Small assembly and electronics shops keep asking us for a three-axis XYZ linear stage that they can bolt to a bench for dispensing, marking and light placing. An operator swaps flat trays by hand, so the work has to lie beside the base and stay open on its other three sides. The trays are up to 12 mm high. Plan on 300 stages a year.

It has to carry 5 kg, tool included, over at least 380 mm along the base, 220 mm across and 180 mm up and down, because tools differ a lot in length. Speeds are 500 mm/s on the two level axes and 250 mm/s on the vertical one, with 5 m/s² on each at full load. It should repeat within 0.05 mm. It runs all day in ordinary indoor workshops with some dust. If the power goes, the tool mustn't drop, and a wrong command at full speed into the end of travel mustn't wreck anything. People should be able to grease it without taking it apart.

With all axes moving it must stay inside a guard 1,000 x 900 mm and 560 mm high, leaving aside the tool and the cable plugs. Keep it under 35 kg so that two people can lift it. Our bench plates take M6 screws from below on a 100 mm grid. The cabinet stands separately, with three 200 V servo drives good for 700 W of motor in total, and 24 V. Every cable has to unplug at the base. We mill, turn, weld, print and cut sheet ourselves, and we have suppliers for castings, mouldings, extrusions, gears, springs, plating and painting.

# The design

**1. What the overhang does to the base**

The work lies beside the base, so the worst case is the tool at full reach, 402 mm from the base's centre line. I estimate the vertical axis with its mount at 5.1 kg, the payload at 5 kg and the cross axis at 9.2 kg.

- Roll on the base: 10.1 x 9.81 x 0.402 + 9.2 x 9.81 x 0.182 = 56 N·m.
- Mass that the base axis moves: about 23 kg.

**2. One arm, open on three sides**

A gantry would carry the cross axis at both ends. Its second base module adds about 11 kg to a 30 kg machine, which breaks the 35 kg limit, and it closes the side where trays come in. I choose a cantilever: X on the bench, Y across it, Z at Y's front.

Y stands on edge. Its 120 mm width then resists the bending, and its carriage faces forward, so Z bolts to it through a flat 10 mm adapter. The two rail seats alone give about 2 x 30 x 17 x 45² = 2.1 million mm⁴. The 99 N at the tool end, 350 mm beyond the last saddle bolts, bends that by less than 0.01 mm. Joints and guides will give more than the profile does.

**3. Only Z's slider rises**

If Z's body rose with the tool, the 501 mm height would become about 700 mm, over the 560 mm limit. So the body stays on Y's carriage and only a 76 mm slider moves. The price is a foot that always hangs 16 mm above the bench. It passes the 12 mm trays, but nothing much taller.

**4. Screws, leads and motors**

A belt on a 30 mm pulley, driven directly by a 1.27 N·m motor, pulls 1.27 / 0.015 = 85 N. Accelerating X takes 23 x 5 = 115 N before friction, so without a reducer a belt would live on the motor's short peak torque. Ball screws need no reducer. At 3,000 rpm a 10 mm lead gives 500 mm/s and a 5 mm lead gives 250 mm/s.

Thrust is 2π x 0.9 x torque / lead, rounded down. The needs include rotor inertia and friction and are estimates:

| Axis | Motor | Screw | Rated thrust | Needed at 5 m/s² |
|---|---|---|---|---|
| X | 400 W, 1.27 N·m | 16 x 10 | 715 N | 310 N |
| Y | 200 W, 0.64 N·m | 16 x 10 | 360 N | 200 N |
| Z | 100 W, 0.32 N·m | 12 x 5 | 360 N | 230 N |

Peak thrust is three times the rated figure, but section 7 limits what the drives may use of it. Z's motor has a spring-applied brake. Payload and slider, about 58 N, ask 58 x 5 / 2π = 46 N·mm of it.

**5. One profile for X and Y, with the motor inside**

Both bodies are cut from one 120 mm extrusion. The motor lies in a milled pocket in line with the screw. With the axis 35 mm up, a 60 mm flange clears the 4 mm floor by 1 mm and the cover by 1 mm.

Lengths add up from the motor end, through bumper, carriage, travel and bumper, to the tail:

- X: 205 + 20 + 100 + 450 + 20 + 35 = 830 mm
- Y: 205 + 20 + 100 + 270 + 20 + 35 = 650 mm
- Z: 57 + 8 + 76 + 210 + 8 + 16 = 375 mm

**6. Guides and screw supports**

X and Y each have two size 15 rails 76 mm apart, with four blocks. At full reach and at rest the worst X block sees about 0.6 kN, against a rating of 11.4 kN. Z has one low size 15 rail with two blocks.

A matched angular-contact pair holds each screw at its motor end. The bearing at the other end can slide in its bore as the screw warms. The nut brackets are bored 0.4 mm over the nut, so the nut finds the screw's line before its flange is tightened.

**7. Running into the ends**

Limit sensors trip 10 mm before the bumpers, 5 mm on Z. If that fails, two urethane springs catch the carriage. An X pair gives about 580 N/mm, so the 6 J at full speed, about half of them in rotor and screw, squeeze it √(2 x 6,000 / 580) = 4.5 mm. Metal pins stop the carriage after 7 mm.

With the motor still pushing at its rated thrust, the squeeze is about 6 mm and the force 3.5 kN, 36 mm above the housing's seat. Each 22 mm thick housing has its screws 16 mm ahead of its heel, so each M5 sees 3.5 x 36 / 16 / 2 = 3.9 kN.

At peak thrust X would need 9.6 mm of squeeze and meet the pins. So torque is limited in the drives themselves, where a wrong command can't lift it. The squeeze x follows from stiffness x x² / 2 = energy + thrust x x; the energies of Y and Z and the stiffness of Z's springs are estimates:

| Axis | Torque limit | Thrust | Energy | Spring pair | Squeeze | Pins after |
|---|---|---|---|---|---|---|
| X | rated | 715 N | 6 J | 580 N/mm | 6.0 mm | 7 mm |
| Y | twice rated | 720 N | 4 J | 580 N/mm | 5.2 mm | 7 mm |
| Z, downward | rated | 360 + 58 N | 0.8 J | 670 N/mm | 2.3 mm | 3 mm |

Z's 1.5 kN push on its bottom plate 28 mm up, with the screws 7 mm up, so each M4 there sees 1.5 x 28 / 7 / 2 = 3.0 kN. With 5 ms of delay, a stop from the limit sensor takes 4,000 / 720 + 2.5 = 8.1 mm on Y and 800 / (360 - 58) + 1.3 = 3.9 mm on Z, short of the springs.

**8. The saddle**

Foot, upright and two ribs are 12 mm plates, screwed together; dowels locate the foot and the upright. A weldment would have to be machined again after welding. When X stops hard, the arm tries to slew, so six M6 screws from below hold the upright and both ribs.

**9. Cables**

Six servo sockets sit in X's far end plate and two sensor sockets in the near one. Four 6 mm cables run through the X chain and two go on through the Y chain. The chains bend at 40 mm, measured at their pins, and the cables ask for 6 diameters, 36 mm. Midway between pins the Y chain's pair lies at 37 mm, but the X chain's inner pair at only 34 mm, which misses the 36 mm. Before release X needs a chain with a wider bend, or cables rated for 34 mm; their life is then to be tested. Rubber inserts anchor the cables near both ends of each chain. The limit and home sensors of Y and Z share the signal cables.

**Making, at 300 a year**

- Bodies, covers and Z side strips: extruded 6063-T6, sawn, drilled and anodised. Rail seats are milled, so the profile carries stock there.
- End plates, carriages, slider, motor mounts, saddle and adapter: milled 6061-T6, anodised.
- Bearing housings, caps and nut brackets: milled C45, blackened. Bore and seating face of housings and brackets are cut in one holding.
- Bearing spacers: turned from free-cutting steel.
- Flags, chain strap and bracket, motor housing and lid, travel forks: laser-cut steel, bent where needed, then zinc plated or powder coated.
- Bought: motors, couplings, screws, rails, bearings, bumpers, sensors, connectors, chains, cables and fasteners.

**Assembly**

1. Screw rails to the bodies; add blocks, sensors and leads.
2. Build each screw with its nut, bracket and bearings on the bench, then lower it in.
3. Slide in the X and Y motors on their mounts, screw down the housings and tighten the couplings.
4. Push each X and Y carriage's shoulder against its blocks and screw it down. Tighten the nut's flange last, through the floating housing. Add the end plates.
5. Build Z: slider, drive, end plates, then motor.
6. Bolt on saddle, Y, adapter and Z.
7. Fit the chains and draw the cables in from X. Their plug shells go on at the motors, because the openings are too small for them.
8. Close the motor housing and fit the covers.
9. Screw one travel fork to X's side, toward the work, and one under Y.

Each fork is 3 mm steel on two M4. Its fingers stand 101 mm apart, before and behind the carriage's ears, which reach 3 mm past the body's wall. Without the forks, the 18 kg that X moves without payload could slide while the stage is carried. Even with the stage on end, they press on X's fork with only 18 x 9.81 = 177 N. The forks are red, so that nobody switches the stage on with them in place.

For service, angled nipples on the nuts and the X and Y blocks are reached with a needle nozzle through the slots beside the covers. The Z blocks have oil pads.

**Check against the brief**

- Payload 5 kg: met by estimate on thrust and on X's guide blocks; to be tested on Z's single rail, where the tool's own offset counts.
- Travel: met, 430 x 250 x 200 mm between limit sensors.
- Speed: met, 500, 500 and 250 mm/s at 3,000 rpm.
- Acceleration: met by estimate; to be tested.
- Repeat within 0.05 mm: to be tested.
- Guard: met, about 896 x 805 x 501 mm swept. At full reach the Y chain's bend stands about 100 mm past the arm.
- Mass: met by estimate, 30 kg.
- Trays of 12 mm: met, with 4 mm to spare.
- Open on three sides: met, only X stands on the bench, and Y passes 83.5 mm above it.
- Bench: met, sixteen M6 on the 100 mm grid. Unbolted, the stage tips over, and X and Y could slide. The travel forks lock both until all sixteen screws are in. The arm has to be held up while the stage is carried. Once it is set down, a printed 15.5 mm block from the box stands under Z's foot, and slides out when the screws are tight.
- 700 W, and cables that unplug at the base: met, with 400 + 200 + 100 = 700 W and eight sockets in X's end plates.
- Tool held without power: not shown. Z's brake has to hold 46 N·mm, but the parts list gives no holding torque for it, and must do so before release; how far the tool sinks before the brake closes is to be tested. X and Y have no brake and can coast. X's 6 J at 0.5 m/s are those of 48 kg, which leaves 310 - 48 x 5 = 70 N for friction and stops it in 48 x 0.5 / 70 = 0.34 s; the same sum gives Y 0.4 s. The manual therefore requires a guard door that a spring keeps locked, even without power, and that 24 V opens no sooner than 2 s after the drives are cut. How long both really coast is to be tested.
- Crash at full speed: to be tested. At peak thrust X's carriage would go through the springs' 7 mm and meet the metal pins. X's drive is therefore limited to its rated torque, which covers the 310 N needed and keeps the squeeze at about 6 mm; Y's is limited to twice its rated torque and Z's to its rated torque, and both stay off their pins by estimate. A stop from X's limit sensor takes 6,000 / 715 = 8.4 mm plus the drive's delay, and may touch the springs.
- Greasing in place: met for the nuts and the X and Y blocks; missed for Z's two blocks, which have only their oil pads and no nipple. Z needs blocks with grease ports that a nozzle reaches past the cover; whether they fit under the slider has to be worked out.
- Running all day: not shown. Even while accelerating, each motor needs less than its rated thrust, but all three are enclosed, so their temperature has to be measured at full duty. X's inner cables need the change in section 9.
- Dust: to be tested. The slots beside the covers are open, 5 to 6.5 mm wide, and only wipers and seals protect the guides and bearings.

Weak spots:

- A peak-torque stop of X at full reach would ask 420 N·m of a saddle joint that grips about 450 N·m. With X's drive limited, its own stops ask a third of that, but a crash into the springs may ask 420 x (3,500 - 715) / 2,145 = 545 N·m. The upright's two 5 mm dowels, 58 mm apart, would have to take the rest, (545 - 450) / 0.058 = 1,640 N each. On seats 5 mm wide and 6 mm deep that is 1,640 / 30 = 55 MPa on average, well below the 240 MPa or so at which 6061-T6 yields; the crash test has to prove it.
- Machining alone leaves X and Y 0.1 to 0.2 mm in 300 mm out of square. Shims or the controller correct it, and it needs checking after a crash.
- Replacing a servo cable of Y or Z means fitting its plug shell on the machine.
- The X chain lies on its side, 14.5 - 28 / 2 = 0.5 mm above the bench, and may rub on it. The bench has to be flat and clear there, on the side away from the work; the buyer has still to be asked whether it is.

**Z's blocks still can't be greased**

The model that follows doesn't have the grease ports that Z's blocks need. They hold up its release, and so do the tight bend of X's inner cables and the missing holding torque of Z's brake. Of the travel forks it has only the threaded holes in X and Y; the forks themselves and the block for Z's foot are still to be drawn.

design.py (build123d, millimetres) builds the pieces and their assembly, and ends with product, the parts list, where each made piece names the folder of its shop programs. Its other words: bodies: what moves as one, the first standing still; joins: how the copies of a body hold; joints: a tree, each at 0 in the pose drawn; stops: copies that meet at the end of a range; loops: pins that close a linkage; couples: gears, screws, belts and cables; cables: drawn only; order: each copy with the way it comes from, and how far; show: about six seconds of the product at work; stands: false if it is held, hung or bolted down; mounted: what a wall, door or bench holds; carries: the load of its use; yearly: how many are made in a year; spec: the ratings, loads, sizes and flows of such a product; drives: what moves each axis; tools: tool points with their payload; unit: two parts of one bought reducer or screw. Part 1 of 3:

FILE: design.py
"""Three-axis cantilever XYZ stage: three covered ball-screw modules and two drag chains.

A module's pieces are drawn in its own frame: x along it from the motor end, y across, z up from its mounting face.
"""
import math
from types import SimpleNamespace as Sizes

from build123d import *


# ---------------------------------------------------------------- layout
X_LENGTH, Y_LENGTH, Z_LENGTH = 830, 650, 375
X_AT, Y_AT, Z_AT = 560, 298, 224  # each carriage's middle, from its module's motor end
Y_BACK = 265  # Y's mounting face, from the near end of X
Y_TAIL = 143  # Y's motor end, from the middle of X
Z_TOP = 391  # top of the Z body above the bench
LEAD_IN = 0.5  # chamfer on bores and spigots
FIT_PLAY = 0.1  # across a piece that sits between two shoulders
NUT_PLAY = 0.4  # a ball nut finds its screw's line in the bracket: its flange screws go in after carriage and bracket are tight
SAW_PLAY = 0.5  # at each end of a sawn strip
INNER_R = 4.5  # inside corners of milled outlines

# ---------------------------------------------------------------- screws and pins (ISO 261, 273, 4762, 7380, 10642, 2338)
PITCH = {3: 0.5, 4: 0.7, 5: 0.8, 6: 1, 8: 1, 12: 1}  # M8 and M12 are fine threads here
CLEARANCE = {3: 3.4, 4: 4.5, 5: 5.5, 6: 6.6}
COUNTERBORE = {3: 6.5, 4: 8, 5: 9.5, 6: 11}
CAP_HEAD = {3: (5.5, 2.5), 4: (7, 3), 5: (8.5, 4), 6: (10, 5)}  # diameter, key
BUTTON_HEAD = {3: (5.7, 1.65, 2), 4: (7.6, 2.2, 2.5), 5: (9.5, 2.75, 3)}  # diameter, height, key
SUNK_HEAD = {3: (6.72, 1.86, 2)}
DOWEL_LENGTH = 12
DOWEL_SLOT = 1  # the second dowel of a pair enters a slot, H7 across and so much longer than wide
STUD = Sizes(size=4, length=10, flats=7, nut=3.2)  # flush clinch stud, and its ISO 4032 nut
CLINCH = Sizes(d=6.3, height=1.5, hole=4.2, shank=0.9, size=3)
# Cap screws are class 12.9 and button screws 10.9; all but the earth screws go in with medium thread locker.

RAIL_15 = Sizes(width=15, height=15, waist=11, pitch=60, screw=4, head=7.5, sink=5.3, top=28, gap=4.3,
                block_width=34, block_length=61.4, steel=39.4, holes=(26, 26), thread=5, grease_z=22.5)
RAIL_15_LOW = Sizes(width=15, height=10, waist=12.6, pitch=40, screw=3, head=6, sink=4.5, top=16, gap=4,
                    block_width=32, block_length=42.1, steel=26.7, holes=(20, 25), thread=4, grease_z=None)
SCREW_16 = Sizes(d=16, lead=10, journal=36, thread=14, end_d=10, end=15, tail=11, nut_d=28, nut_length=57,
                 flange_d=48, flange=10, flats=40, circle=38, bolt=5)  # nut to DIN 69051 form B
SCREW_12 = Sizes(d=12, lead=5, journal=26, thread=8, end_d=6, end=12, tail=8.5, nut_d=24, nut_length=40,
                 flange_d=40, flange=10, flats=30, circle=32, bolt=4)
BEARING_7001 = Sizes(bore=12, d=28, width=8, ring=17)
BEARING_6000 = Sizes(bore=10, d=26, width=8, ring=15)
BEARING_708 = Sizes(bore=8, d=22, width=7, ring=12.5)
BEARING_606 = Sizes(bore=6, d=17, width=6, ring=10.8)
CIRCLIP_10 = Sizes(groove=9.6, slot=1.1, t=1, width=1.8, lug=3.3)  # DIN 471
CIRCLIP_6 = Sizes(groove=5.7, slot=0.8, t=0.7, width=1.3, lug=2.7)
MOTOR_60 = Sizes(side=60, flange=6, pilot=50, spigot=3, circle=70, bolt=5, shaft_d=14, shaft=30, plug=(34.7, 5), plug_out=9)
MOTOR_40 = Sizes(side=40, flange=5, pilot=30, spigot=2.5, circle=46, bolt=4, shaft_d=8, shaft=25, plug=(23.5, 3), plug_out=7)
X_MOTOR_LENGTH, Y_MOTOR_LENGTH, Z_MOTOR_LENGTH = 86, 70, 95
ENCODER_CAP = 14
CLAMP_HUB = 8  # the slit length of a coupling's hub
DISCS = Sizes(pitch=6, t=1.5)  # two disc packs and the ring between them take 0.1 of offset
PLUG = Sizes(length=14, height=12, power=18, encoder=26)  # power: behind the flange; encoder: ahead of the motor's end
SENSOR = Sizes(length=27, width=10, height=6, nose=5, screw=14, sink=3.2, home=70)  # from the sensing spot
DISTRIBUTOR = Sizes(length=28, width=14, height=28, side_pitch=7, side_z=6, rear_z=23, sink=4)
STOP_PIN = Sizes(d=7, thread=4, stud=6, key=3)  # carries a bumper, and is the metal stop behind it
# Funnel nipples, angled 45 degrees. Each is turned so far from upright that a needle nozzle reaches it through the slot beside the cover.
NIPPLE = Sizes(d=6, thread=5.5, flats=9, body=8, knee=6, head=6, reach=8)  # DIN 3405 B
BLOCK_NIPPLE = Sizes(d=4, thread=4, flats=7, body=5.5, knee=4, head=4.5, reach=7, aim=40)
TERMINAL = Sizes(d=8, t=0.8, length=14, barrel=4, wire_z=2.1)
LOCK_WASHER = Sizes(d=8, bore=4.3, t=0.5, teeth=8, gap=1.2)  # DIN 6797 A, pressed flat

# ---------------------------------------------------------------- the two module sizes
END_PLATE = 12
WALL_Z, LIP_Z, LIP_IN = 49.5, 53.5, 2.5  # the side walls end in a lip that leans inward
COVER_T, COVER_EDGE_T = 2.5, 2
KEEL = Sizes(run=6, r=8, play=0.2)  # a cover's underside drops to its edge's level within this run; it is a dust guard, and no shelf
GLIDE = Sizes(y=44, width=6, t=1)  # a cover that is pressed in lands on these strips, not on the carriage
RIBS = Sizes(count=14, pitch=4, width=1.8, depth=0.5)
CLAMP_GROOVE = Sizes(low=7, high=11, depth=3)
CAP = Sizes(t=4, spigot=2.5, gap=0.5)  # the gap lets the spigot clamp the outer rings

WIDE = Sizes(  # X and Y
    name="", half=60, crown=68.5, crown_half=33, cover_half=49.5, cover_z=61.5,
    ear_in=51, ear_out=63, ear_low=54.5, ear_top=71, carriage=100, ear_pitch=62,
    wall=4, floor=4, trough=30, seat=17, shoulder=45.5, shoulder_z=19,
    rail=RAIL_15, rail_z=17, rail_y=(-38, 38), block_x=31, web_half=55, web_top=59.5,
    screw=SCREW_16, axis=35, nut_x=36, nut_turn=90, nipple_aim=85, bracket=(46, 36, 14, 54), bracket_holes=(4, 16, 28),
    motor=MOTOR_60, flange_x=118, shaft_gap=2, coupling=(30, 31), lock_nut=(22, 8), spacer=8,
    fixed=BEARING_7001, floating=BEARING_6000, circlip=CIRCLIP_10, lip=4, cap=34, cap_pitch=26,
    tower=31, tower_top=60, foot=12, foot_y=40, foot_bolt=5, foot_screw=16, foot_dowel=5, notch=(-23.5, -9.5, 9),
    bumper=20, bumper_d=16, bumper_y=27, bumper_z=53, stop=13, overtravel=10,
    tail=35, sensor_at=(13, 4), flag_x=6, flag_length=20, distributor_at=(158, 38),
    lead_clip=Sizes(at=(6.3, 4), turn=0, span=8.6, high=2.7, low=0.5))
SLIM = Sizes(  # Z
    name="Z ", half=45, crown=67, crown_half=24, cover_half=34.5, cover_z=60.5,
    ear_in=35.5, ear_out=45.5, ear_low=54.5, ear_top=68.5, carriage=76, ear_pitch=56,
    wall=2.5, floor=7, channel=21, seat=12, shoulder=33, shoulder_z=20,
    rail=RAIL_15_LOW, rail_z=6, rail_y=(0,), block_x=21.25, web_half=38, web_top=28, leg_in=30, leg_top=59,
    screw=SCREW_12, axis=44, nut_x=10, nut_turn=0, nipple_aim=60, bracket=(30, 56, 28, 60), bracket_holes=(-5, 18, 44),
    motor=MOTOR_40, flange_x=-10, shaft_gap=1, coupling=(20, 24), lock_nut=(16, 6), spacer=5,
    fixed=BEARING_708, floating=BEARING_606, circlip=CIRCLIP_6, lip=3, cap=28, cap_pitch=21,
    tower=19, tower_top=60, foot=22, foot_y=28, foot_bolt=4, foot_screw=6, foot_dowel=14, notch=(-23.5, -13.5, 6),
    bumper=8, bumper_d=12, bumper_y=32, bumper_z=28, stop=5, overtravel=5,
    tail=16, sensor_at=(-27.5, 12), flag_x=26, flag_length=22, distributor_at=(19, 26),
    lead_clip=Sizes(at=(-21, 12), turn=180, span=3, high=3.2, low=-4.5))
# From full speed, 5 ms of delay and a stop at the drives' torque limits take 10.9, 8.1 and 3.9 mm on X, Y and Z: only X may touch its bumpers.
# In a crash the bumpers give about 6, 5.2 and 2.3. The stop pins come after 7 (Z: 3), with the blocks still on the rails and clear of the housings.
# The two housings of X or Y are equally thick and screwed down near their bumpers, so that a long heel props them against the blow.

for m in (WIDE, SLIM):  # places along the drive line follow from the units' lengths
    m.joint_x = m.flange_x + m.motor.shaft + m.shaft_gap / 2
    m.screw_x = m.joint_x + m.shaft_gap / 2 + m.screw.end + m.screw.journal
    m.pair_x = m.screw_x - 2 * m.fixed.width
    m.housing_x = m.pair_x - CAP.spigot + CAP.gap
    m.housing = m.screw_x + m.lip - m.housing_x
    m.block_top = m.rail_z + m.rail.top
    m.ear_y = (m.ear_in + m.ear_out) / 2
    m.under_crown = m.crown - COVER_T
    m.lip_bore = m.fixed.d - 5


def axis_sizes(name, m, length, at, motor_length, clips, lead_way=-1):
    """One axis: a module size cut to a length, with its rails, stops, travel and sensors, whose leads leave along lead_way."""
    start, end = m.screw_x + m.lip, length - m.tail
    rail_length = end - start - 2 * SAW_PLAY
    first, last = start + m.bumper + m.carriage / 2, end - m.bumper - m.carriage / 2
    trip = m.overtravel - m.flag_length / 2  # the flag's leading edge trips a limit, and the flag covers it up to the stop pins
    count = int((rail_length - 12) // m.rail.pitch) + 1
    return Sizes(name=name, m=m, length=length, at=at, motor_length=motor_length, start=start, end=end, clips=clips, lead_way=lead_way,
                 rail_length=rail_length, rail_x=(start + end) / 2, thread=end - m.screw_x,
                 rail_holes=[(k - (count - 1) / 2) * m.rail.pitch for k in range(count)],
                 travel=(first - at, last - at),
                 sensors=[x + m.flag_x for x in (first + trip, first + trip + SENSOR.home, last - trip)])


X = axis_sizes("X", WIDE, X_LENGTH, X_AT, X_MOTOR_LENGTH, clips=(420, 550, 680), lead_way=1)
Y = axis_sizes("Y", WIDE, Y_LENGTH, Y_AT, Y_MOTOR_LENGTH, clips=(220, 430))
Z = axis_sizes("Z", SLIM, Z_LENGTH, Z_AT, Z_MOTOR_LENGTH, clips=(75, 250))

# ---------------------------------------------------------------- other pieces
BAY = Sizes(half=35, end=138, r=7)  # pocket for the motor
MOUNT_T = 12  # motor mount
FLOATING_SCREW = WIDE.housing - WIDE.foot_screw  # the floating housing's screws, behind its bumpers' face
DRIVER_HOLE = 6  # in the floating housing, in line with the ball nut's screws
DATUM = Sizes(height=3, width=3)  # shoulder under a carriage, against which its master blocks are pushed
FLANGE_NOTCH_HALF, FLANGE_RELIEF_HALF = 19, 21.5  # for the ball nut, through the carriage's web and under it
BENCH_HOLES = Sizes(first=60, pitch=100, count=8, y=50, dowel_x=(110, 710))  # M6 and 5 H7, from below
FORK = Sizes(pitch=80, z=15)  # M4 in the side of X and Y, for the fork that locks the carriage until the stage is bolted down
WINDOW = Sizes(x=785, z=13, side=20, liner=1)  # the harness enters X behind the chain's fixed end, and passes under the rail
END_SCREW = Sizes(y=40, z=12)
COVER_SCREW_Y = 24
# These two stand close together: they take moulded sensor cordsets, 15 and 10 across.
LIMIT_SOCKET = Sizes(y=-16, z=10, thread=12, flats=14, out=7)  # M12, A-coded (IEC 61076-2-101)
HOME_SOCKET = Sizes(y=-20, z=24, thread=8, flats=10, out=5)  # M8, A-coded (IEC 61076-2-104)
# M12 (IEC 61076-2-111 for power, -101 for signals), 25 or more apart in the far end plate
SERVO_SOCKET = Sizes(thread=12, out=14, neck=16, pitch=1.5, hole=16.2, panel=3, flange=20, flange_t=3, tail=14, flats=19, nut=3)
POWER_SOCKETS = {"X": (-24, 41), "Y": (47, 28), "Z": (20, 16)}
SIGNAL_SOCKETS = {"X": (24, 41), "Y": (-20, 16), "Z": (-47, 28)}
# The cables pass both holes with their crimped contacts only; the plugs' shells go on at the motors.
ENTRY = Sizes(y=23.5, z=18, hole=18, neck=18.3, flange=20, bead=19.5, lip=1.5, panel=END_PLATE, cables=4)  # in the Y end plate, wide enough for four servo cables
EXIT = Sizes(x=43, hole=18, neck=18.3, flange=19.8, bead=19.5, lip=1.2, panel=WIDE.wall, cables=0)  # in Y's upper wall
EARTH_AT, Z_EARTH_AT = (72, -40), (-35, 26)
BOND = Sizes(y=26, z=17, lane=5, hood=(-68, 34), lid=(-25, -19), slack=-92)  # earth points on the Z top plate, and studs in housing and lid
STRIP_SCREWS = Sizes(count=6, pitch=70, z=14)
Z_END_SCREW = Sizes(y=27, z=7)
Z_END_DOWEL = Sizes(y=37.5, top_z=15, bottom_z=7)  # they hold the motor's pilot and the floating bearing on the screw's axis
Z_COVER_SCREW = Sizes(y=13, x=7)
TONGUE = Sizes(half=12, recess=17, pad_y=7, pad_d=8, pad=4)  # the Z cover's end slides under two rubber pads in the housing
HOOD = Sizes(t=1.5, height=101.5, depth=72, chamfer=12, flange=17, relief=2, opening=58, front_y=21.5, rear_y=34, screw=5, clip_screw=42, top_screw=12, rear_hole=4)
LID_EDGE = Sizes(hole=HOOD.opening, neck=HOOD.opening + 0.3, flange=62, bead=60, lip=1, panel=HOOD.t, cables=0)  # guards the cables that cross the lid's edge
VENTS = Sizes(span=56, width=3.2, bridge=4, first=5.5, pitch=7.5, rows=(2, 3, 2))
Z_CABLE = Sizes(hole=9, neck=9.3, flange=11.5, bead=10.5, lip=1, panel=-SLIM.flange_x, cables=0)  # for the sensors' cable, in the Z top plate
SADDLE = Sizes(t=12, height=119, foot_width=130, gap=0.5,  # the gap keeps Y's unmachined wall off the foot
               rib_y=39, rib_length=38, rib_height=96, land=16, bolt_y=50, bolt_pitch=52, dowel_pitch=36, dowel_y=29)
ADAPTER = Sizes(t=10, start=121, length=242, bolt_x=(152, 290), bolt_y=27, dowel_x=(170, 330))
SHEET = 3
FLAG = Sizes(low=-5, high=18, pitch=7)
Z_FLAG = Sizes(width=12, y=-26, pitch=11)
STRAP = Sizes(front=55, back=20, top=49, lug_top=34, lug_low=60, lug_back=2, screw_y=55, screw_z=(27, 45))
SHELF = Sizes(x=80, drop=36, reach=63, y0=-35, y1=1, screw_x=(91, 102), screw_y=-27)  # Y chain bracket
CLIP = Sizes(width=10, t=1.2, screw=11)
LINK = Sizes(pitch=30.5, height=22, width=28, inside=20, cheek=2, play=0.2, pin=6, bar=16, outer_bar=13, bar_t=2, horn=9, stop=6.3, heel=4.5, bend=46)
FITTING = Sizes(length=42, floor=20, t=3, rise=12, holes=(27, 37))
CHAIN_CLAMP = 7  # length of the rubber insert that anchors the cables in a link
CHAIN_Z, CHAIN_ON_Y = 14.5, 33  # each chain's middle, above its module's mounting face
CABLE_D, BRANCH_D, LEAD_D, EARTH_D = 6, 4, 2.5, 2
GRIP = 0.2  # a grommet's holes are so much under their cables
STICK_CLIP = Sizes(length=12, foot=5, t=0.6)  # soft strip, bent over the cables
HARNESS_CLIP = Sizes(y=23.7, x=(220, 350, 480, 640, 730), span=5.5, high=12.3, low=11.4)  # on two cables along each side of X's floor
WALL_CLIP = Sizes(z=34.3, x=(70, 121), span=12.4, high=8.6, low=5)  # keeps the same cables off the X motor and its coupling
LAY = 3.1  # half the spacing of cables that run together

# ---------------------------------------------------------------- frames
Y_HEIGHT = WIDE.ear_top + SADDLE.t + SADDLE.gap + WIDE.half
Z_BACK = Y_BACK - WIDE.ear_top - ADAPTER.t
X.frame = Plane((X_LENGTH, 0, 0), (-1, 0, 0), (0, 0, 1))
Y.frame = Plane((Y_BACK, -Y_TAIL, Y_HEIGHT), (0, 1, 0), (-1, 0, 0))
Z.frame = Plane((Z_BACK, Y_AT - Y_TAIL, Z_TOP), (0, 0, -1), (-1, 0, 0))
SADDLE_FRAME = Plane((X_LENGTH - X_AT, 0, WIDE.ear_top), (1, 0, 0), (0, 0, 1))
UPRIGHT_X = Y_BACK - (X_LENGTH - X_AT)
FIRST_PIN = END_PLATE + FITTING.length

# A chain's frame: origin on its first pin, x along its module, y toward the moving run. The fixed run leans so many degrees off the wall.
X_CHAIN = Sizes(name="X", links=29, radius=40, lean=0.8, clamps=(1, 24), rows=2, fixed="base", moving="arm",
                frame=Plane((FIRST_PIN, -WIDE.half - FITTING.rise, CHAIN_Z), (1, 0, 0), (0, 0, -1)),
                end=(Y_BACK - STRAP.front - END_PLATE, Y_TAIL + SHEET - WIDE.half))
Y_CHAIN = Sizes(name="Y", links=29, radius=40, lean=0, clamps=(0, 28), rows=1, fixed="arm", moving="column",
                frame=Plane((Y_BACK - CHAIN_ON_Y, FIRST_PIN - Y_TAIL, Y_HEIGHT + WIDE.half + FITTING.rise), (0, 1, 0), (1, 0, 0)),
                end=(Y_AT - SHELF.y1 - END_PLATE, Z_TOP - SHELF.x - Y_HEIGHT - WIDE.half))

UP, DOWN, AHEAD, BACK, LEFT, RIGHT = (0, 0, 1), (0, 0, -1), (1, 0, 0), (-1, 0, 0), (0, 1, 0), (0, -1, 0)
STANDING = (Align.CENTER, Align.CENTER, Align.MIN)
HANGING = (Align.CENTER, Align.CENTER, Align.MAX)


# ---------------------------------------------------------------- features
def holes(kind, face, points, d, depth, through=True, size=None, wide=0, sink=0):
    """A pattern of holes that open toward face: d across to depth, and wide across to sink."""
    return Sizes(kind=kind, face=face, points=list(points), d=d, depth=depth, through=through, size=size, wide=wide, sink=sink, slot=0)


def plain(d, face, points, depth):
    return holes("drill", face, points, d, depth)


def clear(size, face, points, depth, sink=0):
    return holes("drill", face, points, CLEARANCE[size], depth, size=size, wide=COUNTERBORE[size], sink=sink)


def countersunk(size, face, points, depth):
    return holes("countersink", face, points, CLEARANCE[size], depth, size=size, wide=SUNK_HEAD[size][0])


def tapped(size, face, points, depth, through=False):
    return holes("tap", face, points, size - PITCH[size], depth + (0 if through else 2 * PITCH[size]), through, size, size, depth)


def reamed(size, face, points, depth=DOWEL_LENGTH / 2 + 1, runout=1):
    return holes("ream", face, points, size - 0.2, depth + runout, False, size, size, depth)


def hole_and_slot(size, face, points):
    """Seats for two dowels of another piece: a reamed hole locates, and a slot that points at it clocks, so their distance is free."""
    seats = reamed(size, face, points)
    seats.slot = size + DOWEL_SLOT
    return seats


def bored(d, face, point, depth, through=True, fit=True):
    """A bore; H7 and with a lead-in where it is a fit."""
    return holes("bore" if fit else "mill", face, [point], d, depth, through)


def cut_holes(table):
    """Cuts every pattern of a hole table into the part being built."""
    for h in vars(table).values():
        with Locations(*[Plane(p, z_dir=h.face) for p in h.points]):
            if h.sink:
                Cylinder(h.wide / 2, h.sink, align=HANGING, mode=Mode.SUBTRACT)
            if h.depth > h.sink:
                Cylinder(h.d / 2, h.depth, align=HANGING, mode=Mode.SUBTRACT)
            if h.kind == "bore":
                Cone(h.d / 2, h.d / 2 + LEAD_IN, LEAD_IN, align=HANGING, mode=Mode.SUBTRACT)
            if h.kind == "countersink":
                Cone(h.d / 2, h.wide / 2, (h.wide - h.d) / 2, align=HANGING, mode=Mode.SUBTRACT)
        if h.slot:
            first, second = map(Vector, h.points)
            with BuildSketch(Plane(second, second - first, h.face)) as slot:
                SlotOverall(h.slot, h.wide)
            extrude(slot.sketch, -h.sink, mode=Mode.SUBTRACT)


def outline(corners, plane=Plane.YZ):
    """A sketch through corners (a, b), or (a, b, radius) where one is rounded."""
    turn = sum(p[0] * q[1] - q[0] * p[1] for p, q in zip(corners, corners[1:] + corners[:1]))
    with BuildSketch(plane) as sketch:
        Polygon(*[c[:2] for c in corners[::1 if turn > 0 else -1]], align=None)
        for c in corners:
            if len(c) == 3:
                fillet(sketch.vertices().sort_by_distance((c[0], c[1], 0))[0], c[2])
    return sketch.sketch


def both_sides(half):
    """A symmetric outline from its right half, which runs from the bottom to the top."""
    return half + [(-c[0], *c[1:]) for c in reversed(half)]


def rectangle(a0, a1, b0, b1, *radius):
    return [(a0, b0, *radius), (a1, b0, *radius), (a1, b1, *radius), (a0, b1, *radius)]


def pair(pitch, middle=0):
    return middle - pitch / 2, middle + pitch / 2


def grid(xs, ys, zs):
    return [(x, y, z) for y in ys for x in xs for z in zs]


def bolt_square(x, circle, z):
    """Four holes on a bolt circle about the screw's axis."""
    return grid([x], pair(circle / math.sqrt(2)), pair(circle / math.sqrt(2), z))


def rod(d, x0, x1, y=0, z=0, mode=Mode.ADD):
    """A cylinder along x, in the part being built."""
    with Locations(Plane((x0, y, z), (0, 1, 0), AHEAD)):
        Cylinder(d / 2, x1 - x0, align=STANDING, mode=mode)


def block(x0, x1, y0, y1, z0, z1, mode=Mode.ADD):
    with Locations((x0, y0, z0)):
        Box(x1 - x0, y1 - y0, z1 - z0, align=Align.MIN, mode=mode)


def hexagon(flats, z=0):
    with BuildSketch(Plane.XY.offset(z)) as sketch:
        RegularPolygon(flats / 2, 6, major_radius=False)
    return sketch.sketch


def chamfer_ends(part, size):
    """Breaks the outer rim at both ends of a piece that lies along x."""
    rims = part.edges().filter_by(GeomType.CIRCLE).group_by(Axis.X)
    chamfer([rims[k].sort_by(SortBy.RADIUS)[-1] for k in (0, -1)], size)


def prism(corners, length, table, plane=Plane.YZ):
    """An outline, extruded, with its holes."""
    with BuildPart() as part:
        extrude(outline(corners, plane), length)
        cut_holes(table)
    return part.part


# ---------------------------------------------------------------- bodies, covers and end plates
def body_section(stock=0):
    """The X and Y extrusion; stock is left on the underside, the rail seats and their shoulders."""
    m, g = WIDE, CLAMP_GROOVE
    return both_sides([
        (m.half, -stock), (m.half, g.low), (m.half - g.depth, g.low, 0.5), (m.half - g.depth, g.high, 0.5), (m.half, g.high),
        (m.half, WALL_Z, 2), (m.half - LIP_IN, LIP_Z, 0.5), (m.half - m.wall, LIP_Z, 0.5), (m.half - m.wall, m.shoulder_z, 1),
        (m.shoulder - stock, m.shoulder_z), (m.shoulder - stock, m.seat + stock), (m.trough, m.seat + stock), (m.trough, m.floor, 2)])


def rail_points(a):
    return grid([a.rail_x + x for x in a.rail_holes], a.m.rail_y, [a.m.rail_z])


def sensor_points(a):
    return [(x + a.lead_way * SENSOR.screw, *a.m.sensor_at) for x in a.sensors]


def foot_points(m, xs, z):
    return grid(xs, pair(2 * m.foot_y), [z])


def bumper_points(m, x):
    return grid([x], pair(2 * m.bumper_y), [m.bumper_z])


def foot_rows(a):
    """Where motor mount, fixed housing and floating housing are screwed down."""
    return WIDE.flange_x + MOUNT_T / 2, WIDE.housing_x + WIDE.foot_screw, a.end + FLOATING_SCREW


def body_holes(a, **more):
    m = WIDE
    return Sizes(
        rails=tapped(4, UP, rail_points(a), 8),
        feet=tapped(5, UP, foot_points(m, foot_rows(a), m.seat), 10),
        dowels=reamed(4, UP, foot_points(m, [m.housing_x + m.foot_dowel], m.seat), DOWEL_LENGTH / 2),
        sensors=tapped(3, UP, sensor_points(a), m.floor, through=True),
        earth=tapped(4, UP, [(*EARTH_AT, m.seat)], 9),
        motor_end=tapped(5, BACK, grid([END_PLATE], pair(2 * END_SCREW.y), [END_SCREW.z]), 12.5),
        free_end=tapped(5, AHEAD, grid([a.length - END_PLATE], pair(2 * END_SCREW.y), [END_SCREW.z]), 10.2),
        **more)


SADDLE_BOLTS = [k * SADDLE.bolt_pitch for k in (-1, 0, 1)]
X_BODY_HOLES = body_holes(
    X, bench=tapped(6, DOWN, grid([BENCH_HOLES.first + k * BENCH_HOLES.pitch for k in range(BENCH_HOLES.count)], pair(2 * BENCH_HOLES.y), [0]), 12),
    bench_dowels=reamed(5, DOWN, grid(BENCH_HOLES.dowel_x, [-BENCH_HOLES.y], [0])),
    fork=tapped(4, RIGHT, grid(pair(FORK.pitch, X.at), [-WIDE.half], [FORK.z]), 8),
    chain=tapped(3, LEFT, [(X_LENGTH - FIRST_PIN + x, WIDE.half, CHAIN_Z) for x in FITTING.holes], 7))
Y_BODY_HOLES = body_holes(
    Y, saddle=tapped(6, DOWN, grid([Y_TAIL + x for x in SADDLE_BOLTS], pair(2 * SADDLE.bolt_y), [0]), 12),
    saddle_dowels=hole_and_slot(5, DOWN, zip(pair(SADDLE.dowel_pitch, Y_TAIL), pair(2 * SADDLE.bolt_y), (0, 0))),
    fork=tapped(4, LEFT, grid(pair(FORK.pitch, Y.at), [WIDE.half], [FORK.z]), 8),
    distributor=tapped(3, UP, [(*WIDE.distributor_at, WIDE.seat)], 7),
    chain=tapped(3, RIGHT, [(FIRST_PIN - x, -WIDE.half, CHAIN_ON_Y) for x in FITTING.holes], WIDE.wall, through=True),
    exit=plain(EXIT.hole, RIGHT, [(EXIT.x, -WIDE.half, CHAIN_ON_Y)], WIDE.wall))
BAY_OUTLINE = [(0, -BAY.half), (BAY.end, -BAY.half, BAY.r), (BAY.end, BAY.half, BAY.r), (0, BAY.half)]
WINDOW_OUTLINE = rectangle(*pair(WINDOW.side, WINDOW.x), *pair(WINDOW.side, WINDOW.z), INNER_R)
WINDOW_END = WIDE.trough - 3


def wide_body(a, table):
    with BuildPart() as body:
        extrude(outline(body_section(), Plane.YZ.offset(END_PLATE)), a.length - 2 * END_PLATE)
        extrude(outline(BAY_OUTLINE, Plane.XY.offset(WIDE.floor)), WIDE.seat, mode=Mode.SUBTRACT)
        if a is X:
            extrude(outline(WINDOW_OUTLINE, Plane.XZ.offset(-WIDE.half)), WIDE.half - WINDOW_END, mode=Mode.SUBTRACT)
        cut_holes(table)
    return body.part


def make_x_body():
    return wide_body(X, X_BODY_HOLES)


def make_y_body():
    return wide_body(Y, Y_BODY_HOLES)


Z_HALF = SLIM.half - SLIM.wall  # the Z body, between its side strips
Z_GROOVE_HALF = (SLIM.rail.width + FIT_PLAY) / 2
STRIP_X = [Z_LENGTH / 2 + (k - (STRIP_SCREWS.count - 1) / 2) * STRIP_SCREWS.pitch for k in range(STRIP_SCREWS.count)]
Z_BODY_HOLES = Sizes(
    rails=tapped(3, UP, rail_points(Z), SLIM.rail_z, through=True),
    feet=tapped(4, UP, foot_points(SLIM, [SLIM.housing_x + SLIM.foot_screw], SLIM.seat), SLIM.seat, through=True),
    dowels=reamed(4, UP, foot_points(SLIM, [SLIM.housing_x + SLIM.foot_dowel], SLIM.seat), DOWEL_LENGTH / 2),
    sensors=tapped(3, UP, sensor_points(Z), 7),
    distributor=tapped(3, UP, [(*SLIM.distributor_at, SLIM.seat)], 7),
    adapter=clear(6, UP, grid(ADAPTER.bolt_x, pair(2 * ADAPTER.bolt_y), [SLIM.seat]), SLIM.seat),
    adapter_dowels=hole_and_slot(5, DOWN, grid(ADAPTER.dowel_x, [ADAPTER.bolt_y], [0])),
    shelf=tapped(4, DOWN, grid(SHELF.screw_x, [SHELF.screw_y], [0]), 7.5),
    top=tapped(4, BACK, grid([0], pair(2 * Z_END_SCREW.y), [Z_END_SCREW.z]), 11.5),
    bottom=tapped(4, AHEAD, grid([Z.end], pair(2 * Z_END_SCREW.y), [Z_END_SCREW.z]), 10.5),
    top_dowels=reamed(4, BACK, grid([0], pair(2 * Z_END_DOWEL.y), [Z_END_DOWEL.top_z]), DOWEL_LENGTH / 2, runout=0),
    bottom_dowels=reamed(4, AHEAD, grid([Z.end], pair(2 * Z_END_DOWEL.y), [Z_END_DOWEL.bottom_z]), DOWEL_LENGTH / 2, runout=0),
    left=tapped(3, LEFT, grid(STRIP_X[:-1], [Z_HALF], [STRIP_SCREWS.z]), 6.5),
    right=tapped(3, RIGHT, grid(STRIP_X[:-1], [-Z_HALF], [STRIP_SCREWS.z]), 6.5))


def z_body_section(stock=0):
    m = SLIM
    return both_sides([(Z_HALF, -stock), (Z_HALF, m.shoulder_z, 0.5), (m.shoulder - stock, m.shoulder_z),
                       (m.shoulder - stock, m.seat + stock), (m.channel, m.seat + stock), (m.channel, m.floor, 0.5)])


def make_z_body():
    with BuildPart() as body:
        extrude(outline(z_body_section()), Z.end)
        block(0, Z.end, -Z_GROOVE_HALF, Z_GROOVE_HALF, SLIM.rail_z, SLIM.floor, Mode.SUBTRACT)  # the rail's seat
        cut_holes(Z_BODY_HOLES)
    return body.part


STRIP_SECTION = [(0, 0), (SLIM.wall, 0, 0.5), (SLIM.wall, WALL_Z - 1, 2), (-1, LIP_Z, 0.5), (-3, LIP_Z - 1.5, 0.5), (0, WALL_Z - 2, 1)]
STRIP_HOLES = Sizes(screws=clear(3, LEFT, grid(STRIP_X, [SLIM.wall], [STRIP_SCREWS.z]), SLIM.wall))


def make_z_side_strip():
    return prism(STRIP_SECTION, Z_LENGTH - 2 * SAW_PLAY, STRIP_HOLES, Plane.YZ.offset(SAW_PLAY))


def cover_outside(m, ribbed):
    """One half of a cover's outer face, from its edge to its middle."""
    half = [(m.cover_half, m.cover_z, 0.5), (m.cover_half, m.cover_z + COVER_EDGE_T, 1), (m.crown_half, m.crown, 12)]
    for k in range(RIBS.count // 2 if ribbed else 0, 0, -1):
        y = (k - 0.5) * RIBS.pitch
        half += [(y + RIBS.width / 2, m.crown), (y, m.crown - RIBS.depth), (y - RIBS.width / 2, m.crown)]
    return half


def cover_section(m, ribbed):
    return both_sides([(m.crown_half, m.under_crown), (m.crown_half + KEEL.run, m.cover_z, KEEL.r), *cover_outside(m, ribbed)])


def cover_seat(m):
    """The top of an end plate, which bears on the cover's crown only."""
    return [(m.crown_half + KEEL.run - KEEL.play, m.cover_z - KEEL.play, KEEL.r), (m.crown_half - 0.5, m.under_crown)]


def cover_holes(a):
    return Sizes(screws=clear(4, UP, grid(pair(a.length - END_PLATE, a.length / 2), pair(2 * COVER_SCREW_Y), [WIDE.crown]), COVER_T))


def make_x_cover():
    return prism(cover_section(WIDE, True), X_LENGTH, cover_holes(X))


def make_y_cover():
    return prism(cover_section(WIDE, True), Y_LENGTH, cover_holes(Y))


TOP_PLATE = -SLIM.flange_x
# The heads lie flush, so that a tool plate passes 1.5 above them.
Z_COVER_HOLES = Sizes(screws=countersunk(3, UP, grid([Z_LENGTH - Z_COVER_SCREW.x], pair(2 * Z_COVER_SCREW.y), [SLIM.crown]), COVER_T))
Z_COVER_PLAN = [(x, y, *r) for y, x, *r in both_sides([(TONGUE.half, -TOP_PLATE), (TONGUE.half, 0.2, INNER_R), (SLIM.half, 0.2), (SLIM.half, Z_LENGTH)])]


def make_z_cover():
    with BuildPart() as cover:
        extrude(outline(cover_section(SLIM, False), Plane.YZ.offset(-TOP_PLATE)), Z_LENGTH + TOP_PLATE)
        extrude(outline(Z_COVER_PLAN, Plane.XY), HOOD.depth, mode=Mode.INTERSECT)  # leaves the tongue
        cut_holes(Z_COVER_HOLES)
    return cover.part


END_PLATE_OUTLINE = both_sides([(WIDE.half, 0, 1), (WIDE.half, WIDE.cover_z - KEEL.play, 3), *cover_seat(WIDE)])
END_PLATE_HOLES = Sizes(  # x = 0 is the outer face
    screws=clear(5, BACK, grid([0], pair(2 * END_SCREW.y), [END_SCREW.z]), END_PLATE, sink=5),
    cover=tapped(4, UP, grid([END_PLATE / 2], pair(2 * COVER_SCREW_Y), [WIDE.under_crown]), 9))
SOCKET_PLATE_HOLES = Sizes(
    **vars(END_PLATE_HOLES),
    limits=tapped(LIMIT_SOCKET.thread, BACK, [(0, -LIMIT_SOCKET.y, LIMIT_SOCKET.z)], END_PLATE, through=True),
    home=tapped(HOME_SOCKET.thread, BACK, [(0, -HOME_SOCKET.y, HOME_SOCKET.z)], END_PLATE, through=True))
CONNECTOR_PLATE_HOLES = Sizes(
    **vars(END_PLATE_HOLES),
    sockets=holes("drill", AHEAD, [(END_PLATE, *at) for at in (*POWER_SOCKETS.values(), *SIGNAL_SOCKETS.values())], SERVO_SOCKET.hole, END_PLATE,
                  wide=SERVO_SOCKET.flange + 1, sink=END_PLATE - SERVO_SOCKET.panel))
ENTRY_PLATE_HOLES = Sizes(
    screws=clear(5, BACK, [(0, -END_SCREW.y, END_SCREW.z)], END_PLATE, sink=5),
    under_strap=clear(5, BACK, [(0, END_SCREW.y, END_SCREW.z)], END_PLATE),
    strap=tapped(4, BACK, grid([0], [STRAP.screw_y], STRAP.screw_z), 7.5),
    entry=plain(ENTRY.hole, BACK, [(0, ENTRY.y, ENTRY.z)], END_PLATE),
    cover=END_PLATE_HOLES.cover)


def make_end_plate():
    return prism(END_PLATE_OUTLINE, END_PLATE, END_PLATE_HOLES)


def make_socket_plate():
    return prism(END_PLATE_OUTLINE, END_PLATE, SOCKET_PLATE_HOLES)


def make_connector_plate():
    return prism(END_PLATE_OUTLINE, END_PLATE, CONNECTOR_PLATE_HOLES)


def make_entry_plate():
    return prism(END_PLATE_OUTLINE, END_PLATE, ENTRY_PLATE_HOLES)


Z_BOTTOM_OUTLINE = both_sides([(Z_HALF, 0, 0.5), (Z_HALF, WALL_Z - 3), (SLIM.cover_half - 1.5, SLIM.cover_z - KEEL.play), *cover_seat(SLIM)])
Z_BOTTOM_HOLES = Sizes(  # x = 0 lies on the body
    seat=bored(SLIM.floating.d, BACK, (0, 0, SLIM.axis), SLIM.screw.tail + 2, through=False),
    bumper=tapped(4, BACK, bumper_points(SLIM, 0), 7.5),
    screws=clear(4, AHEAD, grid([SLIM.tail], pair(2 * Z_END_SCREW.y), [Z_END_SCREW.z]), SLIM.tail, sink=5),
    dowels=hole_and_slot(4, BACK, grid([0], pair(2 * Z_END_DOWEL.y), [Z_END_DOWEL.bottom_z])),
    cover=tapped(3, UP, grid([SLIM.tail - Z_COVER_SCREW.x], pair(2 * Z_COVER_SCREW.y), [SLIM.under_crown]), 6.5),
    left=tapped(3, LEFT, [(STRIP_X[-1] - Z.end, Z_HALF, STRIP_SCREWS.z)], 6.5),
    right=tapped(3, RIGHT, [(STRIP_X[-1] - Z.end, -Z_HALF, STRIP_SCREWS.z)], 6.5))


def make_z_bottom_plate():
    return prism(Z_BOTTOM_OUTLINE, SLIM.tail, Z_BOTTOM_HOLES)


HOOD_INNER = Sizes(half=SLIM.half - HOOD.t - 0.5, top=HOOD.depth - HOOD.t, back=HOOD.t + 0.4)
Z_TOP_OUTLINE = both_sides([(HOOD_INNER.half, HOOD_INNER.back, 2), (HOOD_INNER.half, HOOD_INNER.top - HOOD.chamfer), (HOOD_INNER.half - HOOD.chamfer, HOOD_INNER.top),
                            (TONGUE.recess, HOOD_INNER.top), (TONGUE.recess, SLIM.under_crown, INNER_R)])
Z_TOP_HOLES = Sizes(  # x = 0 carries the motor: 40 mm servo flange
    pilot=bored(MOTOR_40.pilot, BACK, (0, 0, SLIM.axis), TOP_PLATE),
    motor=tapped(4, BACK, bolt_square(0, MOTOR_40.circle, SLIM.axis), TOP_PLATE, through=True),
    earth=tapped(4, BACK, [(0, *Z_EARTH_AT), *grid([0], pair(2 * BOND.y), [BOND.z])], TOP_PLATE, through=True),
    screws=clear(4, BACK, grid([0], pair(2 * Z_END_SCREW.y), [Z_END_SCREW.z]), TOP_PLATE),
    cables=plain(Z_CABLE.hole, BACK, [(0, SLIM.distributor_at[1], SLIM.seat + DISTRIBUTOR.rear_z)], TOP_PLATE),
    dowels=hole_and_slot(4, AHEAD, grid([TOP_PLATE], pair(2 * Z_END_DOWEL.y), [Z_END_DOWEL.top_z])),
    hood=tapped(3, UP, grid([TOP_PLATE - HOOD.screw], pair(2 * HOOD.front_y), [HOOD_INNER.top]), 7.5),
    lid=tapped(3, DOWN, grid([TOP_PLATE - HOOD.screw], pair(2 * HOOD.rear_y), [HOOD_INNER.back]), 6.5))


def make_z_top_plate():
    return prism(Z_TOP_OUTLINE, TOP_PLATE, Z_TOP_HOLES)


# ---------------------------------------------------------------- carriages
def block_points(m, z):
    return [p for y in m.rail_y for x in pair(2 * m.block_x) for p in grid(pair(m.rail.holes[0], x), pair(m.rail.holes[1], y), [z])]


def bracket_points(m, z):
    middle, along, across = m.bracket_holes
    return grid(pair(along, middle), pair(across), [z])


def flange_room(half, x):
    """A notch from the carriage's end to x."""
    return [(WIDE.carriage / 2 + 8, half), (x, half, INNER_R), (x, -half, INNER_R), (WIDE.carriage / 2 + 8, -half)]


BRACKET_SLOT_HALF = (WIDE.bracket[1] + FIT_PLAY) / 2
CARRIAGE_SECTION = both_sides([
    (BRACKET_SLOT_HALF, WIDE.bracket[3]), (BRACKET_SLOT_HALF, WIDE.block_top), (WIDE.web_half, WIDE.block_top), (WIDE.web_half, WIDE.ear_low),
    (WIDE.ear_out, WIDE.ear_low), (WIDE.ear_out, WIDE.ear_top), (WIDE.ear_in, WIDE.ear_top), (WIDE.ear_in, WIDE.web_top)])
CARRIAGE_DATUM = WIDE.rail_y[1] - WIDE.rail.block_width / 2
FLANGE_NOTCH = flange_room(FLANGE_NOTCH_HALF, WIDE.nut_x - 0.5)
FLANGE_RELIEF = flange_room(FLANGE_RELIEF_HALF, WIDE.nut_x - 2)
CARRIAGE_HOLES = Sizes(
    blocks=clear(4, UP, block_points(WIDE, WIDE.ear_top), WIDE.ear_top - WIDE.block_top, sink=14.5),
    bracket=clear(4, UP, bracket_points(WIDE, WIDE.web_top), WIDE.web_top - WIDE.bracket[3]),
    ears=tapped(6, UP, grid(pair(WIDE.ear_pitch), pair(2 * WIDE.ear_y), [WIDE.ear_top]), 12),
    dowels=reamed(5, UP, grid([0], pair(2 * WIDE.ear_y), [WIDE.ear_top]), DOWEL_LENGTH / 2))


def make_carriage():
    with BuildPart() as carriage:
        extrude(outline(CARRIAGE_SECTION), WIDE.carriage / 2, both=True)
        block(*pair(WIDE.carriage), BRACKET_SLOT_HALF, CARRIAGE_DATUM, WIDE.block_top - DATUM.height, WIDE.block_top)
        extrude(outline(FLANGE_RELIEF, Plane.XY), WIDE.bracket[3], mode=Mode.SUBTRACT)
        extrude(outline(FLANGE_NOTCH, Plane.XY), WIDE.ear_top, mode=Mode.SUBTRACT)
        cut_holes(CARRIAGE_HOLES)
    return carriage.part


SLIDER_SECTION = both_sides([
    (SLIM.web_half, SLIM.block_top), (SLIM.web_half, SLIM.ear_low), (SLIM.ear_out, SLIM.ear_low), (SLIM.ear_out, SLIM.ear_top),
    (SLIM.ear_in, SLIM.ear_top), (SLIM.ear_in, SLIM.leg_top), (SLIM.leg_in, SLIM.leg_top), (SLIM.leg_in, SLIM.web_top)])
SLIDER_WEB = SLIM.web_top - SLIM.block_top
SLIDER_DATUM = SLIM.rail.block_width / 2
SLIDER_HOLES = Sizes(
    blocks=clear(3, UP, block_points(SLIM, SLIM.web_top), SLIDER_WEB, sink=3.2),
    bracket=tapped(4, UP, bracket_points(SLIM, SLIM.web_top), SLIDER_WEB, through=True),
    flag=clear(3, UP, grid(pair(Z_FLAG.pitch, SLIM.flag_x), [Z_FLAG.y], [SLIM.web_top]), SLIDER_WEB, sink=3),
    tool=tapped(5, UP, grid(pair(SLIM.ear_pitch), pair(2 * SLIM.ear_y), [SLIM.ear_top]), 9),
    dowels=reamed(4, UP, grid([0], pair(2 * SLIM.ear_y), [SLIM.ear_top])))


def make_z_slider():
    with BuildPart() as slider:
        extrude(outline(SLIDER_SECTION), SLIM.carriage / 2, both=True)
        block(*pair(SLIM.carriage), SLIDER_DATUM, SLIDER_DATUM + DATUM.width, SLIM.block_top - DATUM.height, SLIM.block_top)
        cut_holes(SLIDER_HOLES)
    return slider.part


def bracket_outline(m):
    _, width, low, high = m.bracket
    return rectangle(-width / 2, width / 2, low, high, 1)


def bracket_holes(m, **more):
    return Sizes(seat=bored(m.screw.nut_d + NUT_PLAY, AHEAD, (m.nut_x, 0, m.axis), m.bracket[0]),
                 nut=tapped(m.screw.bolt, AHEAD, bolt_square(m.nut_x, m.screw.circle, m.axis), 11.5), **more)


NUT_BRACKET_HOLES = bracket_holes(WIDE, carriage=tapped(4, UP, bracket_points(WIDE, WIDE.bracket[3]), 8),
                                  flag=tapped(3, DOWN, grid(pair(FLAG.pitch, WIDE.flag_x), [0], [WIDE.bracket[2]]), 4))
Z_NUT_BRACKET_HOLES = bracket_holes(SLIM, slider=clear(4, UP, bracket_points(SLIM, SLIM.bracket[3]), SLIM.bracket[3] - SLIM.bracket[2], sink=8))


def make_nut_bracket():
    return prism(bracket_outline(WIDE), -WIDE.bracket[0], NUT_BRACKET_HOLES, Plane.YZ.offset(WIDE.nut_x))


def make_z_nut_bracket():
    return prism(bracket_outline(SLIM), -SLIM.bracket[0], Z_NUT_BRACKET_HOLES, Plane.YZ.offset(SLIM.nut_x))


FLAG_OUTLINE = rectangle(*pair(WIDE.flag_length), FLAG.low, FLAG.high, 1.5)
FLAG_HOLES = Sizes(screws=clear(3, DOWN, grid(pair(FLAG.pitch), [0], [0]), SHEET))
Z_FLAG_OUTLINE = rectangle(*pair(SLIM.flag_length), *pair(Z_FLAG.width), 1.5)
Z_FLAG_HOLES = Sizes(screws=tapped(3, UP, grid(pair(Z_FLAG.pitch), [0], [SHEET]), SHEET, through=True))


def make_sensor_flag():
    return prism(FLAG_OUTLINE, SHEET, FLAG_HOLES, Plane.XY)


def make_z_sensor_flag():
    return prism(Z_FLAG_OUTLINE, SHEET, Z_FLAG_HOLES, Plane.XY)


# ---------------------------------------------------------------- bearing housings and motor mount
def housing_outline(m, notched=True):
    """A tower on two feet that fit between the body's shoulders, notched where cables pass."""
    half, (y0, y1, high), top = m.shoulder - FIT_PLAY / 2, m.notch, m.seat + m.foot
    wing = m.bumper_y + m.bumper_d / 2 + 1  # Z's feet spread above the shoulders, behind its bumpers
    foot = [(half, top, 1)] if m is WIDE else [(half, m.shoulder_z + 2, INNER_R), (wing, m.bumper_z, 2), (wing, top, 1)]
    tower = both_sides([(half, m.seat, 0.5), *foot, (m.tower, top, INNER_R), (m.tower, m.tower_top, 2)])
    notch = [(y0, m.seat, 1), (y0, m.seat + high, INNER_R), (y1, m.seat + high, INNER_R), (y1, m.seat, 1)]
    return tower + notch if notched else tower


def foot_holes(m, *xs):
    return clear(m.foot_bolt, UP, foot_points(m, xs, m.seat + m.foot), m.foot)


def fixed_housing_holes(m):
    return Sizes(lip=bored(m.lip_bore, BACK, (0, 0, m.axis), m.housing, fit=False),
                 seat=bored(m.fixed.d, BACK, (0, 0, m.axis), m.housing - m.lip, through=False),
                 cap=tapped(3, BACK, grid([0], pair(m.cap_pitch), pair(m.cap_pitch, m.axis)), 7),
                 bumper=tapped(4, AHEAD, bumper_points(m, m.housing), 7.5),
                 feet=foot_holes(m, m.foot_screw),
                 dowels=hole_and_slot(4, DOWN, foot_points(m, [m.foot_dowel], m.seat)))


def make_fixed_housing():
    return prism(housing_outline(WIDE, notched=False), WIDE.housing, fixed_housing_holes(WIDE))


def make_z_fixed_housing():
    return prism(housing_outline(SLIM), SLIM.housing, fixed_housing_holes(SLIM))


FLOATING_HOLES = Sizes(seat=bored(WIDE.floating.d, BACK, (0, 0, WIDE.axis), WIDE.housing),
                       driver=plain(DRIVER_HOLE, BACK, bolt_square(0, WIDE.screw.circle, WIDE.axis)[1:], WIDE.housing),  # the notch serves the fourth screw
                       bumper=tapped(4, BACK, bumper_points(WIDE, 0), 7.5), feet=foot_holes(WIDE, FLOATING_SCREW))


def make_floating_housing():
    return prism(housing_outline(WIDE), WIDE.housing, FLOATING_HOLES)


MOUNT_OUTLINE = both_sides([
    (WIDE.tower, WIDE.axis - MOTOR_60.side / 2, 3), (WIDE.tower, WIDE.seat, INNER_R), *housing_outline(WIDE)[:3], (WIDE.tower, WIDE.axis + MOTOR_60.side / 2, 3)])
MOUNT_HOLES = Sizes(  # 60 mm servo flange
    pilot=bored(MOTOR_60.pilot, BACK, (0, 0, WIDE.axis), MOUNT_T),
    motor=tapped(5, BACK, bolt_square(0, MOTOR_60.circle, WIDE.axis), MOUNT_T, through=True), feet=foot_holes(WIDE, MOUNT_T / 2))


def make_motor_mount():
    return prism(MOUNT_OUTLINE, MOUNT_T, MOUNT_HOLES)


def cap_outline(m):
    return rectangle(*pair(m.cap), *pair(m.cap), 3)


def cap_holes(m):
    return Sizes(bore=bored(m.lip_bore, AHEAD, (CAP.t + CAP.spigot, 0, 0), CAP.t + CAP.spigot, fit=False),
                 screws=clear(3, BACK, grid([0], pair(m.cap_pitch), pair(m.cap_pitch)), CAP.t))


def bearing_cap(m):
    with BuildPart() as cap:
        extrude(outline(cap_outline(m)), CAP.t)
        rod(m.fixed.d - FIT_PLAY, CAP.t, CAP.t + CAP.spigot)
        chamfer(cap.edges().group_by(Axis.X)[-1], LEAD_IN)
        cut_holes(cap_holes(m))
    return cap.part


def make_bearing_cap():
    return bearing_cap(WIDE)


def make_z_bearing_cap():
    return bearing_cap(SLIM)


SPACER = Sizes(wall=2, chamfer=0.3)  # bears on the inner ring only


def bearing_spacer(m):
    with BuildPart() as spacer:
        rod(m.fixed.bore + 2 * SPACER.wall, 0, m.spacer)
        rod(m.fixed.bore, 0, m.spacer, mode=Mode.SUBTRACT)  # H7 on the h6 journal
        chamfer(spacer.edges().filter_by(GeomType.CIRCLE), SPACER.chamfer)
    return spacer.part


def make_bearing_spacer():
    return bearing_spacer(WIDE)


def make_z_bearing_spacer():
    return bearing_spacer(SLIM)


# ---------------------------------------------------------------- saddle (origin on the X carriage) and adapter (in Z's frame)
RIB_X = UPRIGHT_X + SADDLE.t
RIB_SCREW = Sizes(x=(12, 31), z=(30, 80))  # two screws under each rib keep the arm from slewing when X stops
FOOT_OUTLINE = rectangle(*pair(WIDE.carriage), *pair(SADDLE.foot_width), 2)
UPRIGHT_FEET = [(UPRIGHT_X + SADDLE.t / 2, y) for y in pair(2 * SADDLE.rib_y)]
RIB_FEET = [(RIB_X + x, y) for y in pair(2 * SADDLE.rib_y) for x in RIB_SCREW.x]
FOOT_HOLES = Sizes(
    ears=clear(6, UP, grid(pair(WIDE.ear_pitch), pair(2 * WIDE.ear_y), [SADDLE.t]), SADDLE.t, sink=6.5),
    dowels=hole_and_slot(5, DOWN, grid([0], pair(2 * WIDE.ear_y), [0])),
    plates=clear(6, DOWN, [(*p, 0) for p in UPRIGHT_FEET + RIB_FEET], SADDLE.t, sink=6.5),
    upright_dowels=reamed(5, UP, grid([UPRIGHT_X + SADDLE.t / 2], pair(2 * SADDLE.dowel_y), [SADDLE.t]), DOWEL_LENGTH / 2))
UPRIGHT_OUTLINE = rectangle(*pair(2 * WIDE.ear_out), 0, SADDLE.height, 1)
UPRIGHT_HOLES = Sizes(
    module=clear(6, AHEAD, grid([SADDLE.t], SADDLE_BOLTS, pair(2 * SADDLE.bolt_y, SADDLE.gap + WIDE.half)), SADDLE.t, sink=6.5),
    dowels=reamed(5, BACK, zip((0, 0), pair(SADDLE.dowel_pitch), pair(-2 * SADDLE.bolt_y, SADDLE.gap + WIDE.half)), DOWEL_LENGTH / 2),
    ribs=clear(6, BACK, grid([0], pair(2 * SADDLE.rib_y), RIB_SCREW.z), SADDLE.t, sink=6.5),
    foot=tapped(6, DOWN, [(x - UPRIGHT_X, y, 0) for x, y in UPRIGHT_FEET], 12),
    foot_dowels=hole_and_slot(5, DOWN, [(x - UPRIGHT_X, y, 0) for x, y, _ in FOOT_HOLES.upright_dowels.points]))
RIB_OUTLINE = [(0, 0, 0.5), (SADDLE.rib_length, 0, 1), (SADDLE.rib_length, SADDLE.land, 3), (SADDLE.land, SADDLE.rib_height, 3), (0, SADDLE.rib_height, 1)]
RIB_HOLES = Sizes(foot=tapped(6, DOWN, grid(RIB_SCREW.x, [-SADDLE.t / 2], [0]), 12), upright=tapped(6, BACK, grid([0], [-SADDLE.t / 2], RIB_SCREW.z), 12))


def make_saddle_foot():
    return prism(FOOT_OUTLINE, SADDLE.t, FOOT_HOLES, Plane.XY)

def make_saddle_upright():
    return prism(UPRIGHT_OUTLINE, SADDLE.t, UPRIGHT_HOLES)


def make_saddle_rib():
    return prism(RIB_OUTLINE, SADDLE.t, RIB_HOLES, Plane.XZ)


ADAPTER_OUTLINE = rectangle(ADAPTER.start, ADAPTER.start + ADAPTER.length, -SLIM.half, SLIM.half, 1)
ADAPTER_EARS = pair(2 * WIDE.ear_y, Z_TOP - Y_HEIGHT)
ADAPTER_HOLES = Sizes(
    ears=clear(6, UP, grid(ADAPTER_EARS, pair(WIDE.ear_pitch), [0]), ADAPTER.t, sink=6.3),
    dowels=hole_and_slot(5, DOWN, grid(ADAPTER_EARS, [0], [-ADAPTER.t])),
    module=tapped(6, UP, grid(ADAPTER.bolt_x, pair(2 * ADAPTER.bolt_y), [0]), ADAPTER.t, through=True),
    module_dowels=reamed(5, UP, Z_BODY_HOLES.adapter_dowels.points, DOWEL_LENGTH / 2))


def make_adapter():
    return prism(ADAPTER_OUTLINE, -ADAPTER.t, ADAPTER_HOLES, Plane.XY)


# ---------------------------------------------------------------- sheet metal; every bend has an inner radius of one thickness
STRAP_END = Y_HEIGHT - CHAIN_Z + LINK.width / 2
STRAP_OUTLINE = [(STRAP.top, STRAP.front, 3), (STRAP.top, STRAP.back, 2), (STRAP.lug_top, STRAP.back, 4), (STRAP.lug_top, STRAP.lug_back, 6),
                 (STRAP.lug_low, STRAP.lug_back, 4), (STRAP.lug_low, STRAP.back, 4), (STRAP_END, STRAP.back, 2), (STRAP_END, STRAP.front, 2)]
STRAP_HOLES = Sizes(  # in Y's frame
    lug=clear(5, BACK, [(-SHEET, END_SCREW.y, END_SCREW.z)], SHEET),
    screws=clear(4, BACK, grid([-SHEET], [STRAP.screw_y], STRAP.screw_z), SHEET),
    chain=tapped(3, BACK, [(-SHEET, Y_HEIGHT - CHAIN_Z, STRAP.front - FITTING.length + x) for x in FITTING.holes], SHEET, through=True))


def make_chain_strap():
    return prism(STRAP_OUTLINE, -SHEET, STRAP_HOLES)


SHELF_CHAIN = Y_BACK - CHAIN_ON_Y - Z_BACK  # the chain's middle behind Z
SHELF_HOLES = Sizes(  # in Z's frame
    screws=clear(4, DOWN, grid(SHELF.screw_x, [SHELF.screw_y], [-SHEET]), SHEET),
    chain=tapped(3, BACK, [(SHELF.x, SHELF.y1 - FITTING.length + x, -SHELF_CHAIN) for x in FITTING.holes], SHEET, through=True))


def make_chain_bracket():
    x, foot = SHELF.x, SHELF.x + SHELF.drop
    section = [(x, 0, 2 * SHEET), (foot, 0), (foot, -SHEET), (x + SHEET, -SHEET, SHEET), (x + SHEET, -SHELF.reach), (x, -SHELF.reach)]
    with BuildPart() as bracket:
        extrude(outline(section, Plane.XZ.offset(-SHELF.y1)), SHELF.y1 - SHELF.y0)
        fillet(bracket.edges().filter_by(Axis.X).group_by(Axis.Z)[0] + bracket.edges().filter_by(Axis.Z).group_by(Axis.X)[-1], SHEET)
        cut_holes(SHELF_HOLES)
    return bracket.part


def vent_slots():
    """Each vent: its distance below the housing's top, its middle across, its length."""
    slots = []
    for row, count in enumerate(VENTS.rows):
        step = (VENTS.span + VENTS.bridge) / count
        slots += [(VENTS.first + row * VENTS.pitch, (k - (count - 1) / 2) * step, step - VENTS.bridge) for k in range(count)]
    return slots


HOOD_SCREW_X = (-HOOD.screw, -HOOD.clip_screw, HOOD.top_screw - HOOD.height)
HOOD_HOLES = Sizes(  # in Z's frame
    front=clear(3, UP, grid(HOOD_SCREW_X[:1], pair(2 * HOOD.front_y), [HOOD.depth]), HOOD.t),
    rear=plain(HOOD.rear_hole, DOWN, grid(HOOD_SCREW_X[:1], pair(2 * HOOD.rear_y), [0]), HOOD.t),
    stud=plain(STUD.size, DOWN, [(*BOND.hood, 0)], HOOD.t),
    nuts=plain(CLINCH.hole, UP, grid(HOOD_SCREW_X[1:], pair(2 * HOOD.rear_y), [HOOD.t]), HOOD.t))
LID_HOLES = Sizes(lower=holes("drill", DOWN, grid(HOOD_SCREW_X[:1], pair(2 * HOOD.rear_y), [-HOOD.t]), HOOD.rear_hole, HOOD.t, size=3),
                  clips=plain(HOOD.rear_hole, DOWN, grid(HOOD_SCREW_X[1:2], pair(2 * HOOD.rear_y), [-HOOD.t]), HOOD.t),
                  upper=holes("drill", DOWN, grid(HOOD_SCREW_X[2:], pair(2 * HOOD.rear_y), [-HOOD.t]), HOOD.rear_hole, HOOD.t, size=3),
                  stud=plain(STUD.size, DOWN, [(*BOND.lid, -HOOD.t)], HOOD.t),
                  opening=plain(HOOD.opening, BACK, [(-HOOD.height - HOOD.t, 0, HOOD.depth / 2)], HOOD.t))
HOOD_FRONT = [(SLIM.half, HOOD.depth - HOOD.chamfer, 2 * HOOD.t), (SLIM.half - HOOD.chamfer, HOOD.depth, 2 * HOOD.t)]
